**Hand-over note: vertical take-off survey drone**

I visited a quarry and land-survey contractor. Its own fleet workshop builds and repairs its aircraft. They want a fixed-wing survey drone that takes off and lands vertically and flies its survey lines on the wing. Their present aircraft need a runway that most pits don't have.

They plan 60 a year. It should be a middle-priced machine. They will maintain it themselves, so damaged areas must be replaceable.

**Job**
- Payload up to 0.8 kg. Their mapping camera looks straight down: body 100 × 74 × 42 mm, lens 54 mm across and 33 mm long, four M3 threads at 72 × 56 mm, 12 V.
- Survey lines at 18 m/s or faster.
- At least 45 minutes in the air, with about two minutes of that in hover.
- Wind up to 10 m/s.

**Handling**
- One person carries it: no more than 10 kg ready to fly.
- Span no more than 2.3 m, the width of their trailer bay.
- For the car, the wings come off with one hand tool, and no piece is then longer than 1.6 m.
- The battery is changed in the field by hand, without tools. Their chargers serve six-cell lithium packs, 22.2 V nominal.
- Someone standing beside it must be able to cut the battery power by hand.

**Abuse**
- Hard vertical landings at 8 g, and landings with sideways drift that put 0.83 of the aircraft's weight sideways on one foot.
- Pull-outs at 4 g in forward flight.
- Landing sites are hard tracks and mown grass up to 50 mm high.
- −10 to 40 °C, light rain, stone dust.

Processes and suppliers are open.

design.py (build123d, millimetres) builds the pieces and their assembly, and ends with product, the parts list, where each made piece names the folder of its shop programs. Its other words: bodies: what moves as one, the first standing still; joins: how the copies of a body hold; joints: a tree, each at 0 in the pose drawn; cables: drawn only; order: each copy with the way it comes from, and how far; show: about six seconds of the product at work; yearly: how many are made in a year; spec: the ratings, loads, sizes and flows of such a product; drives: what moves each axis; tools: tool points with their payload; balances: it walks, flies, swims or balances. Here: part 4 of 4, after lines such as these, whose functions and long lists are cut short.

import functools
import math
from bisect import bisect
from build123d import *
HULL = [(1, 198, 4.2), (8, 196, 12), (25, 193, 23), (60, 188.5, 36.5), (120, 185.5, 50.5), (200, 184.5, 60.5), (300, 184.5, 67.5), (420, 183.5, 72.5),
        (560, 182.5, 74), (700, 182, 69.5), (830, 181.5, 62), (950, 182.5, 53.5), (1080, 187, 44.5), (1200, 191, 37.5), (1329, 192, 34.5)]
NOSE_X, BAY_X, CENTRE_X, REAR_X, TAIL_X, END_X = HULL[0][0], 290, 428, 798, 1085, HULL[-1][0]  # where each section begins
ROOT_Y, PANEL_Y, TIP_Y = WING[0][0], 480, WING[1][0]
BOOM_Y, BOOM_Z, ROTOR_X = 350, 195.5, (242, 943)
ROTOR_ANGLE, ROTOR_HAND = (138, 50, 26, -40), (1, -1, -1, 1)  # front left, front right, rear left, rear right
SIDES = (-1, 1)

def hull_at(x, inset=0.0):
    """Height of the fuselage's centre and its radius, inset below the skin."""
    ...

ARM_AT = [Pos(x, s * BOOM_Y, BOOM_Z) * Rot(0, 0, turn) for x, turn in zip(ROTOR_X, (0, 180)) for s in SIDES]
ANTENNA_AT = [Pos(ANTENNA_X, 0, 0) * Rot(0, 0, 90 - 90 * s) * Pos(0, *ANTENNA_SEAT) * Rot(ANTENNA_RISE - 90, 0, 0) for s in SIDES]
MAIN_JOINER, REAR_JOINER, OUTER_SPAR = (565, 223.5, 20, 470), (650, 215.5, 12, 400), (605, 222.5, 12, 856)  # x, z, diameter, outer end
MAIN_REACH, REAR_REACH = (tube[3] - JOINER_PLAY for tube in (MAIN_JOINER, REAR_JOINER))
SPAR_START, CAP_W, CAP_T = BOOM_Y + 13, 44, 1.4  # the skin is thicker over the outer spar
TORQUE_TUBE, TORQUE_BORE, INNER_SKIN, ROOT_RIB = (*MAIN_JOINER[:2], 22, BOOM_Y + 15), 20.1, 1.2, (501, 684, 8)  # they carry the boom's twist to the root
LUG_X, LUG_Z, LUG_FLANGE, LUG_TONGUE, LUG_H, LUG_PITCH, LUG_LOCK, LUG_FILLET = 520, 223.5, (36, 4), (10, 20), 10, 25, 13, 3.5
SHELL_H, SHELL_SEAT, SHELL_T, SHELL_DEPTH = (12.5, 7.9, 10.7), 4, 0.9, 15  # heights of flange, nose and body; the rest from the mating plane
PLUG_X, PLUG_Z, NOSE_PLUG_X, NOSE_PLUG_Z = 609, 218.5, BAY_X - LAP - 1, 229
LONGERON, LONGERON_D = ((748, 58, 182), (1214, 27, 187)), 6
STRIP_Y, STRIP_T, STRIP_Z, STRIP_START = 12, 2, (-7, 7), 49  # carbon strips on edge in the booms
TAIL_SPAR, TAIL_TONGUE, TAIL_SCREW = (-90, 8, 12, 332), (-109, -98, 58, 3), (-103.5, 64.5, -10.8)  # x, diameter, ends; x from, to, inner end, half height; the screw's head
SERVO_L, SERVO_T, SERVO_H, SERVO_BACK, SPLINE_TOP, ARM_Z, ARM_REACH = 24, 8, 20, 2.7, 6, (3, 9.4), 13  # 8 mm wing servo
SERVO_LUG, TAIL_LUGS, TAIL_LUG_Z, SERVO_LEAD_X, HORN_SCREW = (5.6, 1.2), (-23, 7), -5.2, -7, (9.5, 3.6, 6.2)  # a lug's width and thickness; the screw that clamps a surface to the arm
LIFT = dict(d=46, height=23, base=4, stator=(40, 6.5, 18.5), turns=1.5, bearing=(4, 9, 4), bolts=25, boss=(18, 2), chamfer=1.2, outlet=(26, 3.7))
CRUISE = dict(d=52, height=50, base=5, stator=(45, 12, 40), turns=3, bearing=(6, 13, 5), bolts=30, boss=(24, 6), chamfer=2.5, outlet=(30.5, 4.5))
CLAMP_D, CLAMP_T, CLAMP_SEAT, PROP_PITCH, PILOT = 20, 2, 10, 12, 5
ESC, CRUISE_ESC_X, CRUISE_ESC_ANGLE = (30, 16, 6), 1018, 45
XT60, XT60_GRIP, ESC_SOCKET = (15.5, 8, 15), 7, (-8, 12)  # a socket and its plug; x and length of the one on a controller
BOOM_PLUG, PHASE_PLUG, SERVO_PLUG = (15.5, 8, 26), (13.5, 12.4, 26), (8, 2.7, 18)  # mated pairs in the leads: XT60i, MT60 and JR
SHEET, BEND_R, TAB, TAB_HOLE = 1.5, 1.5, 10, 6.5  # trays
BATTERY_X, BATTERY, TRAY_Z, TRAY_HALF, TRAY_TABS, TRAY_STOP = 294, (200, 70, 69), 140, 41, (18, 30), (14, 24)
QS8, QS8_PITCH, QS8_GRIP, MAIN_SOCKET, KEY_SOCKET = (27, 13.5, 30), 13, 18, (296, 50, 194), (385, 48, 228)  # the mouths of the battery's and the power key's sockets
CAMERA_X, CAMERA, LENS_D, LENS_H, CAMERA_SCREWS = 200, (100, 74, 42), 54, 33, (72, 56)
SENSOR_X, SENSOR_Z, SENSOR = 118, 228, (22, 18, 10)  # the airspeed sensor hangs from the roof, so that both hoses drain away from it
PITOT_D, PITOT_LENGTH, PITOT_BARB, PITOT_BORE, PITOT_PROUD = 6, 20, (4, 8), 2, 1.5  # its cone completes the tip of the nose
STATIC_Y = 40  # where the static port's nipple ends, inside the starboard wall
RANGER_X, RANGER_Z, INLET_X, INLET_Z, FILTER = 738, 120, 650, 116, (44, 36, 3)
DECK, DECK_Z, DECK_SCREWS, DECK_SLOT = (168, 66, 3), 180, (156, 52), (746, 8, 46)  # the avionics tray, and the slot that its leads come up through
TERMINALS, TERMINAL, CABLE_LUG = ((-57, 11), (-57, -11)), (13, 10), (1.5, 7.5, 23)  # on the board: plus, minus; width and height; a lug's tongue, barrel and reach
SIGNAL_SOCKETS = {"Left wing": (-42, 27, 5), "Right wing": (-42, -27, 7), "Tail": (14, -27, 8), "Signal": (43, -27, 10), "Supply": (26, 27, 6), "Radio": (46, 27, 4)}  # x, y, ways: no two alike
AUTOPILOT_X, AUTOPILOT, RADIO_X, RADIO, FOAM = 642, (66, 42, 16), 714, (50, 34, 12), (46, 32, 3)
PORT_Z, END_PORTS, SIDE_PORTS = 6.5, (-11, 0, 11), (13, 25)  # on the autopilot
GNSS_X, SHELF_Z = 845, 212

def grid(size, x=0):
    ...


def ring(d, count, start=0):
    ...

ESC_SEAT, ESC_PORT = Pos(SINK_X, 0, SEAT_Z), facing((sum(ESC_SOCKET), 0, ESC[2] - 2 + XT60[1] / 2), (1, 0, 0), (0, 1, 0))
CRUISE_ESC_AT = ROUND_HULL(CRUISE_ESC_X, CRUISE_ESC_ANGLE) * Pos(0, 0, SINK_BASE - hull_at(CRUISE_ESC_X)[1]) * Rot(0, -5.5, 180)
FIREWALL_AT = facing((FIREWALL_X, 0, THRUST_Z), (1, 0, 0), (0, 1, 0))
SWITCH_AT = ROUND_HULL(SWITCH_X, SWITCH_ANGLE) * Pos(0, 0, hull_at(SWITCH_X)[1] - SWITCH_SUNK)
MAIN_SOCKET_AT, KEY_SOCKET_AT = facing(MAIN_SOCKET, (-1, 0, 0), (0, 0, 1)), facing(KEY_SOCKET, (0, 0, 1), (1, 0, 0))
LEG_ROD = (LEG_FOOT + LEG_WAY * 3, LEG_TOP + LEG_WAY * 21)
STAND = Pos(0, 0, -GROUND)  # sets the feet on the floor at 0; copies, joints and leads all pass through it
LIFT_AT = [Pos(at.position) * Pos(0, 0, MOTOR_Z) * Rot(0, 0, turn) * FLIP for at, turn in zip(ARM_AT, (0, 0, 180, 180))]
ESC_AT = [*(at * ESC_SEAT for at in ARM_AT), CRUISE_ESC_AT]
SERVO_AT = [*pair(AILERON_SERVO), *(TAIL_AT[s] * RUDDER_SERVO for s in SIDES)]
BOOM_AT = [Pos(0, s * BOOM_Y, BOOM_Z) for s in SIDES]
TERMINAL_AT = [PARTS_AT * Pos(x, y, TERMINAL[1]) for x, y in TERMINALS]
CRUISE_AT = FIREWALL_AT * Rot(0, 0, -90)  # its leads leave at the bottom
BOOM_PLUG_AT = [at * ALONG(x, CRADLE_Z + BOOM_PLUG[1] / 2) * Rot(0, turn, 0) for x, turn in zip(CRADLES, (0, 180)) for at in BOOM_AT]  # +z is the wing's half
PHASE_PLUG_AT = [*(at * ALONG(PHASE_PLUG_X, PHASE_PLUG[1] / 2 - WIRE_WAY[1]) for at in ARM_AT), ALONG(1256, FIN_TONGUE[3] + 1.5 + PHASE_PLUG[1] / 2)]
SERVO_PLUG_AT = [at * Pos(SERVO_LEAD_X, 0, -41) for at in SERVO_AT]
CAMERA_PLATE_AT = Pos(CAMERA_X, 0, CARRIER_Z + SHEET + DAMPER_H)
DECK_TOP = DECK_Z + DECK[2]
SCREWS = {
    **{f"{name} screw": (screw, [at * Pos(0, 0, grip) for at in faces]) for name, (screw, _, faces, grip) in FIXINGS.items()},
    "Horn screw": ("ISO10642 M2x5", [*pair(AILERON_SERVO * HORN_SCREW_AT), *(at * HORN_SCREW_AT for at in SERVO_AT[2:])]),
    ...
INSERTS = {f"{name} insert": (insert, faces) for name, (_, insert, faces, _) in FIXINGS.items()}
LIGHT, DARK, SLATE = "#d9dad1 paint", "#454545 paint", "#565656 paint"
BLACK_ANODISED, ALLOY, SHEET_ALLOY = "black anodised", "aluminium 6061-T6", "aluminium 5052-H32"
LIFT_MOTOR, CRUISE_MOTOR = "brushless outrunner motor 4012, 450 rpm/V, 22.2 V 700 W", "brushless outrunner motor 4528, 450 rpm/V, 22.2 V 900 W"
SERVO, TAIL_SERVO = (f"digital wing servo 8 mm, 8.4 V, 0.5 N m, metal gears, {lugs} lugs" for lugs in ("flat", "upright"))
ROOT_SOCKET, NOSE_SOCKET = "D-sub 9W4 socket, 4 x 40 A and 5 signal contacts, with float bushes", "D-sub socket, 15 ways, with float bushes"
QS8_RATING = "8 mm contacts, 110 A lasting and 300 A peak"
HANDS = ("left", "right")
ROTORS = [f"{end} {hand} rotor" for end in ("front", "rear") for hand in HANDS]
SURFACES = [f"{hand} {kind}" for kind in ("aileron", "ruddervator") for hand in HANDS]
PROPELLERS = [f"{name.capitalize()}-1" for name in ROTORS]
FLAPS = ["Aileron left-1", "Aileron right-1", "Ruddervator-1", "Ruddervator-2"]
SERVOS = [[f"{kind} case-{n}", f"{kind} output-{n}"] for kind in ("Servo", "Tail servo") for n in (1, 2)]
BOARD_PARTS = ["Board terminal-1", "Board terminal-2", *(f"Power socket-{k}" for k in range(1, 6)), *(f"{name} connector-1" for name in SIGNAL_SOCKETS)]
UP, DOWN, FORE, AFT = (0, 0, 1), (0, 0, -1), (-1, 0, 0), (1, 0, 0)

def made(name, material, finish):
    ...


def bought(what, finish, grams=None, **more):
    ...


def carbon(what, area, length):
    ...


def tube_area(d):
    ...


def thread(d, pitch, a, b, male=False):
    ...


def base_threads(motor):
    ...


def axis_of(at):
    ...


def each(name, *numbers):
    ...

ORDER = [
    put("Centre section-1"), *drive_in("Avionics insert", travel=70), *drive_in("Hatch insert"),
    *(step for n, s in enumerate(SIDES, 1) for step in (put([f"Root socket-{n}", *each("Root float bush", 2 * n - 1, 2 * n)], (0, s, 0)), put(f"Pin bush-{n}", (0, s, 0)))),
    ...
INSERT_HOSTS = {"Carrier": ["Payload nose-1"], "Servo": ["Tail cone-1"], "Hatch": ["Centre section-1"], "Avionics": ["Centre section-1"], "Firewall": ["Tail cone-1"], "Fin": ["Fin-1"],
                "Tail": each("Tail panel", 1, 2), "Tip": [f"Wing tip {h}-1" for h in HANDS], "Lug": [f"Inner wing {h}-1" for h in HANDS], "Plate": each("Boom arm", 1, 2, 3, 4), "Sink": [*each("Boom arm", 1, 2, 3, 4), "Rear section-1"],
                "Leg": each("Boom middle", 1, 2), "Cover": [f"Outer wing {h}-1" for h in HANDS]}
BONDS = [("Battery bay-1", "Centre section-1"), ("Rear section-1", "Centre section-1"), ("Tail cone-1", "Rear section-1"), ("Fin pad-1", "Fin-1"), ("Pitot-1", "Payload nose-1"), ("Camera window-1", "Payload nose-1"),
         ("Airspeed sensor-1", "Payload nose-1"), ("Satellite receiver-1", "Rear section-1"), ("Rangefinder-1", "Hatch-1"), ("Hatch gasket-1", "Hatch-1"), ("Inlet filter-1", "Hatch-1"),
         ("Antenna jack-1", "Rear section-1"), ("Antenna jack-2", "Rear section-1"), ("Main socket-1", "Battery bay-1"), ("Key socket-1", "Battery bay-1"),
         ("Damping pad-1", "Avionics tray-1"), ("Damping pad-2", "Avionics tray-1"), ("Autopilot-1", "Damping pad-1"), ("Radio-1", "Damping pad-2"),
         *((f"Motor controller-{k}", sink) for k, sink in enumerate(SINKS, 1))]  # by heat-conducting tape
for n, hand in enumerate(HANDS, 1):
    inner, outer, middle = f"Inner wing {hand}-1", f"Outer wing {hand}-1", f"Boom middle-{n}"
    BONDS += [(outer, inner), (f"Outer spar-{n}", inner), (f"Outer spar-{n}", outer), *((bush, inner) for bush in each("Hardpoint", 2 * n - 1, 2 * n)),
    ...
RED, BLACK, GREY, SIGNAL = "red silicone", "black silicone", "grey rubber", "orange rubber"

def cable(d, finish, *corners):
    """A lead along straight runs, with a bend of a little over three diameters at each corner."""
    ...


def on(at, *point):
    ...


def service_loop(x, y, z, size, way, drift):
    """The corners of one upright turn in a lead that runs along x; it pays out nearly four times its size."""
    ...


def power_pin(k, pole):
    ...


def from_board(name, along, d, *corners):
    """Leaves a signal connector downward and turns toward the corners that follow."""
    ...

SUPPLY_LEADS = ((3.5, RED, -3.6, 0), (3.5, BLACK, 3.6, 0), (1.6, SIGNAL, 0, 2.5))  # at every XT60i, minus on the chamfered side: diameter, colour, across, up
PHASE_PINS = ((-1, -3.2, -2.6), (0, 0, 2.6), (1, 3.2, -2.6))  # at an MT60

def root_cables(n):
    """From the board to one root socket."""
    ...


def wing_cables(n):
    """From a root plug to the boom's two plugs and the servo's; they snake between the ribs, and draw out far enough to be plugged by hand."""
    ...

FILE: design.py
def boom_cables(k):
    """From a boom plug past the bolt and the leg's rod to one controller, and from that through the phase plug to its motor."""
    way, boom, port, plug, arm = SIDES[k // 2], BOOM_AT[k % 2], ESC_AT[k] * ESC_PORT, PHASE_PLUG_AT[k], ARM_AT[k]
    run = [(543, 2.9), (512, 2.9), (480, -1), (425, -1)] if way < 0 else [(657, 0.3), (690, 0.3), (770, -1)]
    leads = []
    for d, colour, across_, up in SUPPLY_LEADS:
        lane = math.copysign(7.4, -way * across_ or 1)
        leads.append(cable(d, colour, on(BOOM_PLUG_AT[k], across_, up, -BOOM_PLUG[2] / 2), *(on(boom, x, lane, z + 1.15 * up) for x, z in run),
                           on(port, across_, up, XT60_GRIP + 22), on(port, across_, up, XT60_GRIP)))
    for j, across_, up in PHASE_PINS:
        leads += [cable(3.2, BLACK, on(ESC_AT[k], 2 - ESC[0] / 2, 5 * j, ESC[2] + 1.6), on(arm, 85, 4.7 * j, up / 2 - 1.2), on(plug, across_, up, PHASE_PLUG[2] / 2)),
                  cable(3.2, BLACK, on(plug, across_, up, -PHASE_PLUG[2] / 2), on(arm, 47, 3.3 * j, 0.6 + (up < 0) * -3), on(arm, 34, 3.3 * j, 0.6), on(arm, LIFT["outlet"][0], 3.3 * j, 0.6))]
    return leads


def tail_cables():
    port, plug = CRUISE_ESC_AT * ESC_PORT, PHASE_PLUG_AT[4]
    to_port = lambda across_, up: [on(port, across_, up + 3, XT60_GRIP + 45), on(port, across_, up, XT60_GRIP)]
    leads = [from_board("Tail", -4, 1.6, (700, 14, 156), (800, 10, 150), (900, 12, 160), *to_port(0, 2.5))]
    for pole, colour in ((-1, RED), (1, BLACK)):
        pin = power_pin(4, pole)
        leads.append(cable(4, colour, pin, (pin.X, 0, 138), (690, -3 * pole, 138), (780, -3 * pole, 141), (890, 12 - 3 * pole, 150), *to_port(3.6 * pole, 0)))
    for j, across_, up in PHASE_PINS:  # the loop lets the firewall be drawn out with the plug
        leads += [cable(3, BLACK, on(CRUISE_ESC_AT, 2 - ESC[0] / 2, -5 * j, ESC[2] + 1.5), on(CRUISE_ESC_AT, -32, -5 * j, 16), (1085, 3.3 * j + 6, 176), *service_loop(1122, 3.3 * j + 6, 176, 28, 1, -12),
                        (1185, 3.3 * j - 6, 176), on(plug, across_, up, -40), on(plug, across_, up, -PHASE_PLUG[2] / 2)),
                  cable(3, BLACK, on(plug, across_, up, PHASE_PLUG[2] / 2), on(plug, across_, up, 22), on(CRUISE_AT, 27.5, 3.2 * j, -14), on(CRUISE_AT, 27.5, 3.2 * j, 0))]
    for n, s in enumerate(SIDES):
        servo = SERVO_PLUG_AT[n + 2]
        leads.append(from_board("Tail", 4 * n, 2.2, (705, 17 + 4 * n, 153), (800, s * 18, 165), (885, s * 19, 180), (1160, s * 19, 182), (1180, s * 10, 196), (1195, s * 11, 184), (1218, s * 11, 184), on(servo, 0, 0, -20), on(servo, 0, 0, -SERVO_PLUG[2] / 2)))
    return leads


def battery_cables():
    """The pack's own leads turn back to the socket beside it; the plus runs through the power key."""
    turn, leads = on(MAIN_SOCKET_AT, 0, 0, QS8_GRIP + 19).X, []
    for s, colour in ((-1, RED), (1, BLACK)):
        pin = on(MAIN_SOCKET_AT, s * QS8_PITCH / 2, 0, QS8_GRIP)
        leads.append(cable(6, colour, (BATTERY_X, pin.Y - 38, pin.Z), (turn, pin.Y - 38, pin.Z), (turn, pin.Y, pin.Z), pin))
    (plus, minus), (key_in, key_out) = ([on(at, s * QS8_PITCH / 2, 0, -QS8[2]) for s in SIDES] for at in (MAIN_SOCKET_AT, KEY_SOCKET_AT))
    low, to_lug = key_in.Z - 19, lambda k: [on(TERMINAL_AT[k], -CABLE_LUG[2] - reach, 0, CABLE_LUG[1] / 2) for reach in (24, 0)]
    return [*leads, cable(6, RED, plus, plus + Vector(9, 0, 0), (key_in.X - 25, key_in.Y, low), (key_in.X, key_in.Y, low), key_in),
            cable(6, RED, key_out, (key_out.X, key_out.Y, low), (505, key_out.Y, low), (525, 5, 168), *to_lug(0)),
            cable(6, BLACK, minus, minus + Vector(10, 0, 0), (364, 61, 190), (420, 60, 186), (520, 58, 174), *to_lug(1))]


def avionics_cables():
    """The stack's own leads stay within the tray's outline. Those from the airframe have a loop, so that they are plugged with the tray outside the hatch."""
    z, fore, aft, side = DECK_TOP + FOAM[2] + PORT_Z, AUTOPILOT_X - AUTOPILOT[0] / 2 + 4, AUTOPILOT_X + AUTOPILOT[0] / 2 - 4, AUTOPILOT[1] / 2 - 4
    (near, far), (left, middle, right), slot = (AUTOPILOT_X + x for x in SIDE_PORTS), END_PORTS, DECK_SLOT[0]
    forward = lambda lane, drift: [*service_loop(536, lane, z, 34, -1, drift), (512, lane + drift, z), (500, lane + drift, 219)]
    to_nose = lambda y: [(345, y, 219), (320, y, NOSE_PLUG_Z), (NOSE_PLUG_X + SHELL_DEPTH, y, NOSE_PLUG_Z)]
    in_nose, camera_top, port_z, sensor_z = NOSE_PLUG_X - SHELL_DEPTH, CAMERA_PLATE_AT.position.Z + SHEET + CAMERA[2], hull_at(SENSOR_X)[0], SENSOR_Z - SENSOR[2] / 2
    return [
        from_board("Signal", 0, 2.4, (slot, 20, 157), (slot, 20, z), (715, 28.5, z), (far, 28.5, z), (far, side, z)),
        from_board("Supply", 0, 2.4, (716, -19, 157), (slot, -16, 157), (slot, -16, z + 4), (735, -28.5, z + 4), (700, -28.5, z), (far, -28.5, z), (far, -side, z)),
        from_board("Radio", 2, 2, (slot, -20.5, 158.4), (slot, -20.5, z), (732, -24, z), (706, -24, z), (706, -RADIO[1] / 2, z)),
        from_board("Radio", -2, 2.4, (700, -50, 152), (670, -50, 156), (640, -40, 168), (590, -34, 172), (570, -24, z), *forward(-24, -4), *to_nose(-8)),
        cable(2, GREY, (fore, right, z), *forward(right, 4), *to_nose(8)),
        cable(2, GREY, (fore, left, z), *forward(left, -4), *to_nose(0)),
        *(cable(d, colour, (in_nose, y, NOSE_PLUG_Z), (CAMERA_X - 10, y, NOSE_PLUG_Z), (CAMERA_X - 10, 3 * y, 221), (CAMERA_X + 35, 3 * y, 221), (CAMERA_X + 35, 3 * y, camera_top)) for d, colour, y in ((2.4, SIGNAL, -8), (2, GREY, 8))),
        cable(2, GREY, (in_nose, 0, NOSE_PLUG_Z), (180, 0, NOSE_PLUG_Z), (145, 0, sensor_z), (SENSOR_X + SENSOR[0] / 2, 0, sensor_z)),
        *(cable(1.2, colour, (fore, middle + 0.7 * s, z), *forward(middle + 0.7 * s, 4), (470, 4 + 0.7 * s, 224), (430, 26 + 0.7 * s, 218), on(SWITCH_AT, 2 * s, 0.7 * s, -23), on(SWITCH_AT, 2 * s, 0, -19)) for s, colour in ((-1, RED), (1, BLACK))),
        cable(2, GREY, (near, side, z), (near, 31, z), (675, 31, z + 5), (730, 24, z + 5), (slot, 15, z + 5), (slot, 15, 153), (778, 28, 153), (778, 28, 140), (706, 22, 140), (706, 8, RANGER_Z + 7), (RANGER_X - 17.5, 8, RANGER_Z + 7)),  # its loop lets the hatch be laid aside
        cable(2, GREY, (aft, left, z), (RADIO_X - RADIO[0] / 2, left, z)),
        cable(2.4, GREY, (aft, right, z), (680, right, z), (688, right, 203), (730, -2, 203), *service_loop(772, -2, 203, 32, 1, 4), (795, 2, 203), (806, 0, SHELF_Z + 5), (GNSS_X - 25, 0, SHELF_Z + 5)),
        *(cable(2.5, BLACK, (RADIO_X + RADIO[0] / 2, 8 * s, z + 1), *service_loop(778, 8 * s, z + 1, 34, 1, 5 * s), (905, 13 * s, 198), on(at, 0, 0, -27), on(at, 0, 0, -13)) for s, at in zip(SIDES, ANTENNA_AT)),
        cable(5, "clear silicone", (NOSE_X - PITOT_PROUD + PITOT_LENGTH, 0, HULL[0][1]), (38, 0, HULL[0][1]), (98, 0, sensor_z), (SENSOR_X - SENSOR[0] / 2, 0, sensor_z)),  # total pressure
        cable(5, "clear silicone", (SENSOR_X, STATIC_Y, port_z), (SENSOR_X, 4, port_z + 3), (SENSOR_X, 4, SENSOR_Z - SENSOR[2])),  # static pressure
    ]


# Battery rail, 22.2 V: 65 A in hover, 123 A in transition, and 193 A for seconds with all five drives at peak torque (4 x 38 + 42 A).
#   Pack with its 200 A fuse, 8 AWG, QS8 at the bay's mouth, the power key in the plus lead, two bolted 250 A terminals, eight 3 W shunts (0.6 W each at the peak).
#   Each drive has a branch of its own: 60 A fuse, XT60, 14 AWG, a pair of 40 A root contacts, XT60i under the wing, XT60i on its 50 A controller, MT60 to the motor.
#   The pusher's branch is 12 AWG along the rear fuselage; its phases pass the firewall.
# Each converter on the board has its own 2 A fuse. 8 V rail, 3 A: four servos, each by a sheathed three-core lead (plus, minus, pulse) and a plug. 12 V rail, 1 A: the camera, by the nose connector.
# 5 V rail, 3 A, from two converters joined by diodes: radio and autopilot; the autopilot feeds receiver, airspeed sensor and rangefinder.
# Nine pulse signals run from the autopilot through the board into the looms. The motors are sensorless and brake electrically.
# Stop: the power key, pulled by hand or lanyard from ahead of the aircraft, breaks the battery rail itself. It is out while the pack is changed, and goes in last.
#   The arming switch, on the autopilot's safety input, must be pressed anew after each start; a command by radio stops all five controllers.
CABLES = [*(lead for n in (0, 1) for lead in (*root_cables(n), *wing_cables(n))), *(lead for k in range(4) for lead in boom_cables(k)), *tail_cables(), *battery_cables(), *avionics_cables(),
          *(cable(1.2, colour, on(plug, 2.54 * j, 0, SERVO_PLUG[2] / 2), on(at, SERVO_LEAD_X + 1.3 * j, 0, -SERVO_H))
            for at, plug in zip(SERVO_AT, SERVO_PLUG_AT) for j, colour in enumerate((BLACK, RED, SIGNAL), -1))]

product = {
    "name": "Valyra VTOL survey drone",
    "yearly": 60,
    "pieces": {
        **{k: v for name in ("Centre section", "Battery bay", "Payload nose", "Rear section", "Tail cone", "Hatch", "Tail panel", *(f"{part} {hand}" for part in ("Inner wing", "Outer wing", "Wing tip", "Servo cover") for hand in HANDS))
           for k, v in made(name, "PA12", LIGHT).items()},
        **made("Aileron left", "PA12", SLATE), **made("Aileron right", "PA12", SLATE), **made("Ruddervator", "PA12", SLATE),
        **made("Boom middle", "PA12", SLATE), **made("Boom arm", "PA12", SLATE), **made("Leg", "PA12", DARK), **made("Fin", "PA12", DARK),
        **made("Motor plate", ALLOY, BLACK_ANODISED), **made("Heat sink", ALLOY, BLACK_ANODISED), **made("Cruise heat sink", ALLOY, BLACK_ANODISED), **made("Clamp plate", SHEET_ALLOY, BLACK_ANODISED), **made("Firewall", ALLOY, BLACK_ANODISED),
        "Root lug": {**made("Root lug", ALLOY, "aluminium")["Root lug"], "threads": [thread(4, 0.7, (0, LUG_LOCK, 0), (0, LUG_LOCK, LUG_H))]},
        **made("Hardpoint", ALLOY, "aluminium"), **made("Boom sleeve", ALLOY, "aluminium"), **made("Pitot", ALLOY, "aluminium"), **made("Spacer", "acetal (POM)", "white plastic"), **made("Hinge wire", "stainless steel 304", "stainless steel"),
        **made("Battery tray", SHEET_ALLOY, "aluminium"), **made("Payload carrier", SHEET_ALLOY, "aluminium"), **made("Camera plate", SHEET_ALLOY, "aluminium"), **made("Avionics tray", "plywood", "plywood"),
        **made("Hatch gasket", "foam", "black foam"), **made("Damping pad", "foam", "black foam"), **made("Inlet filter", "foam", "black foam"), **made("Leg pad", "rubber", "#3c3c3c rubber"), **made("Fin pad", "rubber", "#3c3c3c rubber"),
        **made("Power board", "FR4", "green"),
        "Main joiner": carbon("tube 20 x 18", tube_area(20), 2 * MAIN_REACH), "Rear joiner": carbon("tube 12 x 10", tube_area(12), 2 * REAR_REACH),
        "Outer spar": carbon("tube 12 x 10", tube_area(12), OUTER_SPAR[3] - SPAR_START), "Tail spar": carbon("tube 8 x 6", tube_area(8), TAIL_SPAR[3] - TAIL_SPAR[2]),
        "Longeron": carbon("tube 6 x 4", tube_area(6), math.dist(*LONGERON)), "Leg rod": carbon("rod 8", math.pi * 16, (LEG_ROD[1] - LEG_ROD[0]).length),
        "Boom strip": carbon("strip 14 x 2", 28, ROTOR_X[1] - ROTOR_X[0] - 2 * STRIP_START), "Torque tube": carbon("tube 22 x 20.1, wrapped at 45 degrees", tube_area(22), TORQUE_TUBE[3] - ROOT_Y),
        "Incidence pin": {"bought": "ISO2338 5x30", "finish": "stainless steel"}, "Pin bush": bought("plain bush 5 x 8 x 13", "bronze", 3.4, material="phosphor bronze"),
        "Lock sleeve": bought("flanged compression limiter for M4, 5 long", "aluminium", 0.5, material=ALLOY),
        "Lift stator": bought(LIFT_MOTOR, "#3a3a3a paint", 62, threads=base_threads(LIFT)), "Lift winding": bought(LIFT_MOTOR, "copper", 32), "Lift bearing": bought(LIFT_MOTOR, "steel", 1),
        "Lift bell": bought(LIFT_MOTOR, "#3a3a3a paint", 52, threads=[thread(3, 0.5, (x, y, LIFT["height"] + LIFT["boss"][1]), (x, y, LIFT["height"] - 2.5)) for x, y in ring(PROP_PITCH, 2)]),
        "Cruise stator": bought(CRUISE_MOTOR, "#3a3a3a paint", 125, threads=base_threads(CRUISE)), "Cruise winding": bought(CRUISE_MOTOR, "copper", 70), "Cruise bearing": bought(CRUISE_MOTOR, "steel", 3),
        "Cruise bell": bought(CRUISE_MOTOR, "#3a3a3a paint", 95, threads=[thread(4, 0.7, (0, 0, CRUISE["height"] + CRUISE["boss"][1] + PILOT), (0, 0, CRUISE["height"] + CRUISE["boss"][1] - 9))]),
        **{name.capitalize(): bought(f"carbon propeller 14.5 x 7, {'right' if hand > 0 else 'left'}-handed", "#383838 plastic", 36) for name, hand in zip(ROTORS, ROTOR_HAND)},
        "Pusher propeller": bought("carbon pusher propeller 14.5 x 7", "#383838 plastic", 38),
        "Motor controller": bought("brushless speed controller 6S 50 A, with XT60i socket", "#1f2a3c plastic", 18),
        **{f"{kind} case": bought(what, "#b02020 paint", 9) for kind, what in (("Servo", SERVO), ("Tail servo", TAIL_SERVO))},
        **{f"{kind} output": bought(what, "steel", 1, threads=[thread(2, 0.4, (0, 0, SPLINE_TOP), (0, 0, 0))]) for kind, what in (("Servo", SERVO), ("Tail servo", TAIL_SERVO))},
        "Servo arm": bought("aluminium servo arm 13 long, for a 25-tooth spline", "aluminium", 1, threads=[thread(2, 0.4, *((HORN_SCREW[0], s * 1.8, HORN_SCREW[2]) for s in SIDES))]),
        "Battery": bought("lithium battery pack 6S 22.2 V 22 Ah, with 200 A fuse, protection, balancer and thermistor", "#26364f plastic", 2200),
        "Battery strap": bought("hook-and-loop strap 20 x 330", "black fabric", 6, material="fabric", flexible=True),
        "Camera": bought("mapping camera 61 MP with 35 mm lens, 12 V 7 W", "black plastic", 520, threads=[thread(3, 0.5, (x, y, 0), (x, y, 6)) for x, y in grid(CAMERA_SCREWS)]),
        "Damper": bought("rubber damping ball 12 x 9.5, for 6 holes", "#2f6fb5 rubber", 1, material="rubber"), "Camera window": bought("optical glass disc 50 x 2", "clear", 10, material="glass"),
        "Airspeed sensor": bought("differential pressure sensor with two hose ports, 5 V", "black plastic", 6), "Autopilot": bought("autopilot with inertial sensors and barometer, 5 V 2.5 W", "#d9701e plastic", 55),
        "Radio": bought("data radio with two antenna ports, 5 V 4 W", "aluminium", 35), "Satellite receiver": bought("GNSS receiver with compass, 5 V", "black plastic", 32),
        "Rangefinder": bought("laser rangefinder 5 V", "black plastic", 11), "Arming switch": bought("sealed momentary push button 7 mm, 5 V 0.1 A", "black plastic", 4, threads=[thread(7, 0.75, (0, 0, -4), (0, 0, 3), True)]),
        "Switch nut": bought("panel nut M7 x 0.75", "steel", 0.6, threads=[thread(7, 0.75, (0, 0, 0), (0, 0, 1.8))]),
        "Root plug": bought("D-sub 9W4 plug, 4 x 40 A and 5 signal contacts", "steel", 14), "Root socket": bought(ROOT_SOCKET, "steel", 15), "Root float bush": bought(ROOT_SOCKET, "brass", 0.15),
        "Nose plug": bought("D-sub plug, 15 ways", "steel", 7), "Nose socket": bought(NOSE_SOCKET, "steel", 8), "Nose float bush": bought(NOSE_SOCKET, "brass", 0.15),
        "Main socket": bought(f"QS8-S socket, {QS8_RATING}", "black plastic", 17), "Main plug": bought(f"QS8-S anti-spark plug, {QS8_RATING}", "black plastic", 16),
        "Key socket": bought(f"QS8-S socket, {QS8_RATING}", "black plastic", 17), "Power key": bought(f"QS8-S anti-spark loop key, {QS8_RATING}", "#c0281e plastic", 22),
        "Board terminal": bought("board bush terminal M5, 25 pins, 250 A", "tinned brass", 12, threads=[thread(5, 0.8, (0, 0, TERMINAL[1]), (0, 0, 2))]), "Cable lug": bought("crimp ring lug M5 for 8 AWG", "tinned copper", 4),
        "Power socket": bought("XT60 board socket 60 A", "#e0b020 plastic", 4), "Power plug": bought("XT60 plug 60 A", "#e0b020 plastic", 3),
        "Controller plug": bought("XT60i plug 60 A, with signal pin", "#e0b020 plastic", 3), "Boom plug": bought("XT60i plug and socket 60 A, with signal pin", "#e0b020 plastic", 7),
        "Phase plug": bought("MT60 plug and socket, three poles, 60 A", "#e0b020 plastic", 8), "Servo plug": bought("JR servo plug and socket, three poles", "black plastic", 0.8),
        **{f"{name} connector": bought(f"JST PH header with plug, {ways} ways", "white plastic", ways / 10) for name, (_, _, ways) in SIGNAL_SOCKETS.items()},
        "Antenna jack": bought("SMA bulkhead jack", "brass", 3, threads=[thread(6.35, 0.7, (0, 0, -4), (0, 0, 4.5), True)]),
        "Antenna": bought("SMA whip antenna 2.4 GHz", "#4e4e4e plastic", 9, threads=[thread(6.35, 0.7, (0, 0, -1.5), (0, 0, 5.5))]),
        "Board nut": {"bought": "ISO10511 M3"},
        **{name: {"bought": size, "finish": "stainless steel"} for name, (size, _) in SCREWS.items()}, "Pusher screw": {"bought": SCREWS["Pusher screw"][0], "finish": "blackened steel"},
        **{name: {"bought": SCREWS[name][0], "finish": LIGHT} for name in ("Tail screw", "Tip screw", "Cover screw")}, "Horn screw": {"bought": SCREWS["Horn screw"][0], "finish": SLATE},  # flush heads, painted with the skin
        **{name: {"bought": size} for name, (size, _) in INSERTS.items()},
    },
    "bodies": {
        "airframe": ["Centre section-1"],
        **{name: [f"Lift bell-{k}", PROPELLERS[k - 1], f"Clamp plate-{k}", *each("Rotor screw", 2 * k - 1, 2 * k)] for k, name in enumerate(ROTORS, 1)},
        "pusher": ["Cruise bell-1", "Pusher propeller-1", "Pusher screw-1"],
        **{name: [SERVOS[k - 1][1], f"Servo arm-{k}", f"Arm screw-{k}", FLAPS[k - 1], f"Horn screw-{k}"] for k, name in enumerate(SURFACES, 1)},
    },

    "joins": [
        *([a, b, "glue"] for a, b in BONDS),
        *([f"{name} insert-{n + 1}", hosts[n * len(hosts) // len(INSERTS[f"{name} insert"][1])], "press"] for name, hosts in INSERT_HOSTS.items() for n in range(len(INSERTS[f"{name} insert"][1]))),  # knurled, and melted in hot
        *([part, "Power board-1", "solder"] for part in BOARD_PARTS),
        ["Main plug-1", "Main socket-1", "press"], ["Power key-1", "Key socket-1", "press"],  # plugs are held by their sprung contacts, and pulled by hand
        *([f"{plug}-{k}", f"{host}-{k}", "press"] for plug, host in (("Power plug", "Power socket"), ("Controller plug", "Motor controller")) for k in range(1, 6)),
        ["Payload nose-1", "Battery bay-1", "snap"], ["Battery tray-1", "Battery bay-1", "snap"],
        *([strap, part, "tie"] for strap in each("Battery strap", 1, 2) for part in ("Battery-1", "Battery tray-1")),  # closed by hook and loop
        *([damper, part, "snap"] for damper in each("Damper", 1, 2, 3, 4) for part in ("Camera plate-1", "Payload carrier-1")),
    ],
    "joints": [
        *({"name": name, "type": "hinge", "on": "airframe", "moves": name, "at": list((STAND * at).position), "axis": UP} for name, at in zip(ROTORS, LIFT_AT)),
        {"name": "pusher", "type": "hinge", "on": "airframe", "moves": "pusher", "at": list((STAND * FIREWALL_AT).position), "axis": AFT},
        *({"name": name, "type": "hinge", "on": "airframe", "moves": name, "at": list((STAND * at).position), "axis": [side * v for v in axis_of(at)], "range": [-throw, throw]}
          for name, at, side, throw in zip(SURFACES, SERVO_AT, SIDES * 2, (20, 20, 25, 25))),
    ],
    "drives": [
        *({"joint": name, "by": [f"Lift stator-{k}", f"Lift bell-{k}"], "rated": 0.5, "peak": 0.8, "speed": 7500 * 6} for k, name in enumerate(ROTORS, 1)),
        {"joint": "pusher", "by": ["Cruise stator-1", "Cruise bell-1"], "rated": 0.6, "peak": 0.9, "speed": 8500 * 6},
        *({"joint": name, "by": servo, "rated": 0.15, "peak": 0.5, "speed": 400} for name, servo in zip(SURFACES, SERVOS)),
    ],
    "tools": [{"on": "Camera plate-1", "at": list((STAND * CAMERA_PLATE_AT).position), "payload_kg": 0.8}],
    "balances": True,
    "cables": CABLES,
    "order": ORDER,
    "show": [
        {"move": dict(zip(SURFACES, (20, -20, 25, 25))), "seconds": 0.6},
        {"move": dict(zip(SURFACES, (-20, 20, -25, -25))), "seconds": 0.8},
        {"move": {**dict.fromkeys(SURFACES, 0), **{name: hand * 1440 for name, hand in zip(ROTORS, ROTOR_HAND)}}, "seconds": 1.6, "steady": True},
        {"move": {**{name: hand * 2880 for name, hand in zip(ROTORS, ROTOR_HAND)}, "pusher": -1440, **dict(zip(SURFACES[2:], (-12, -12)))}, "seconds": 1.6, "steady": True},
        {"move": {"pusher": -2520, **dict(zip(SURFACES, (-15, 15, -15, 15)))}, "seconds": 1, "steady": True},
        {"move": {"pusher": -3240, **dict.fromkeys(SURFACES, 0)}, "seconds": 0.7, "steady": True},
    ],
    "spec": {"grams": 8700, "size": [1389, 2000, 425], "volts": 22.2,
             "loads": [*({"on": plate, "newtons": 36, "way": UP} for plate in each("Motor plate", 1, 3)), {"on": "Firewall-1", "newtons": 40, "way": FORE},  # full thrust
                       {"on": "Outer wing left-1", "newtons": 75, "way": UP}, {"on": "Tail panel-1", "newtons": 23, "way": UP},  # a pull-out at 4 g
                       {"on": "Battery tray-1", "newtons": 175, "way": DOWN}, {"on": "Leg pad-1", "newtons": 277, "way": UP}, {"on": "Fin pad-1", "newtons": 129, "way": UP},  # a landing at 8 g
                       {"on": "Leg pad-2", "newtons": 71, "way": (0, 1, 0)}, {"on": "Fin pad-1", "newtons": 71, "way": (0, 1, 0)}]},  # a landing with drift: 0.83 g on any one foot
}
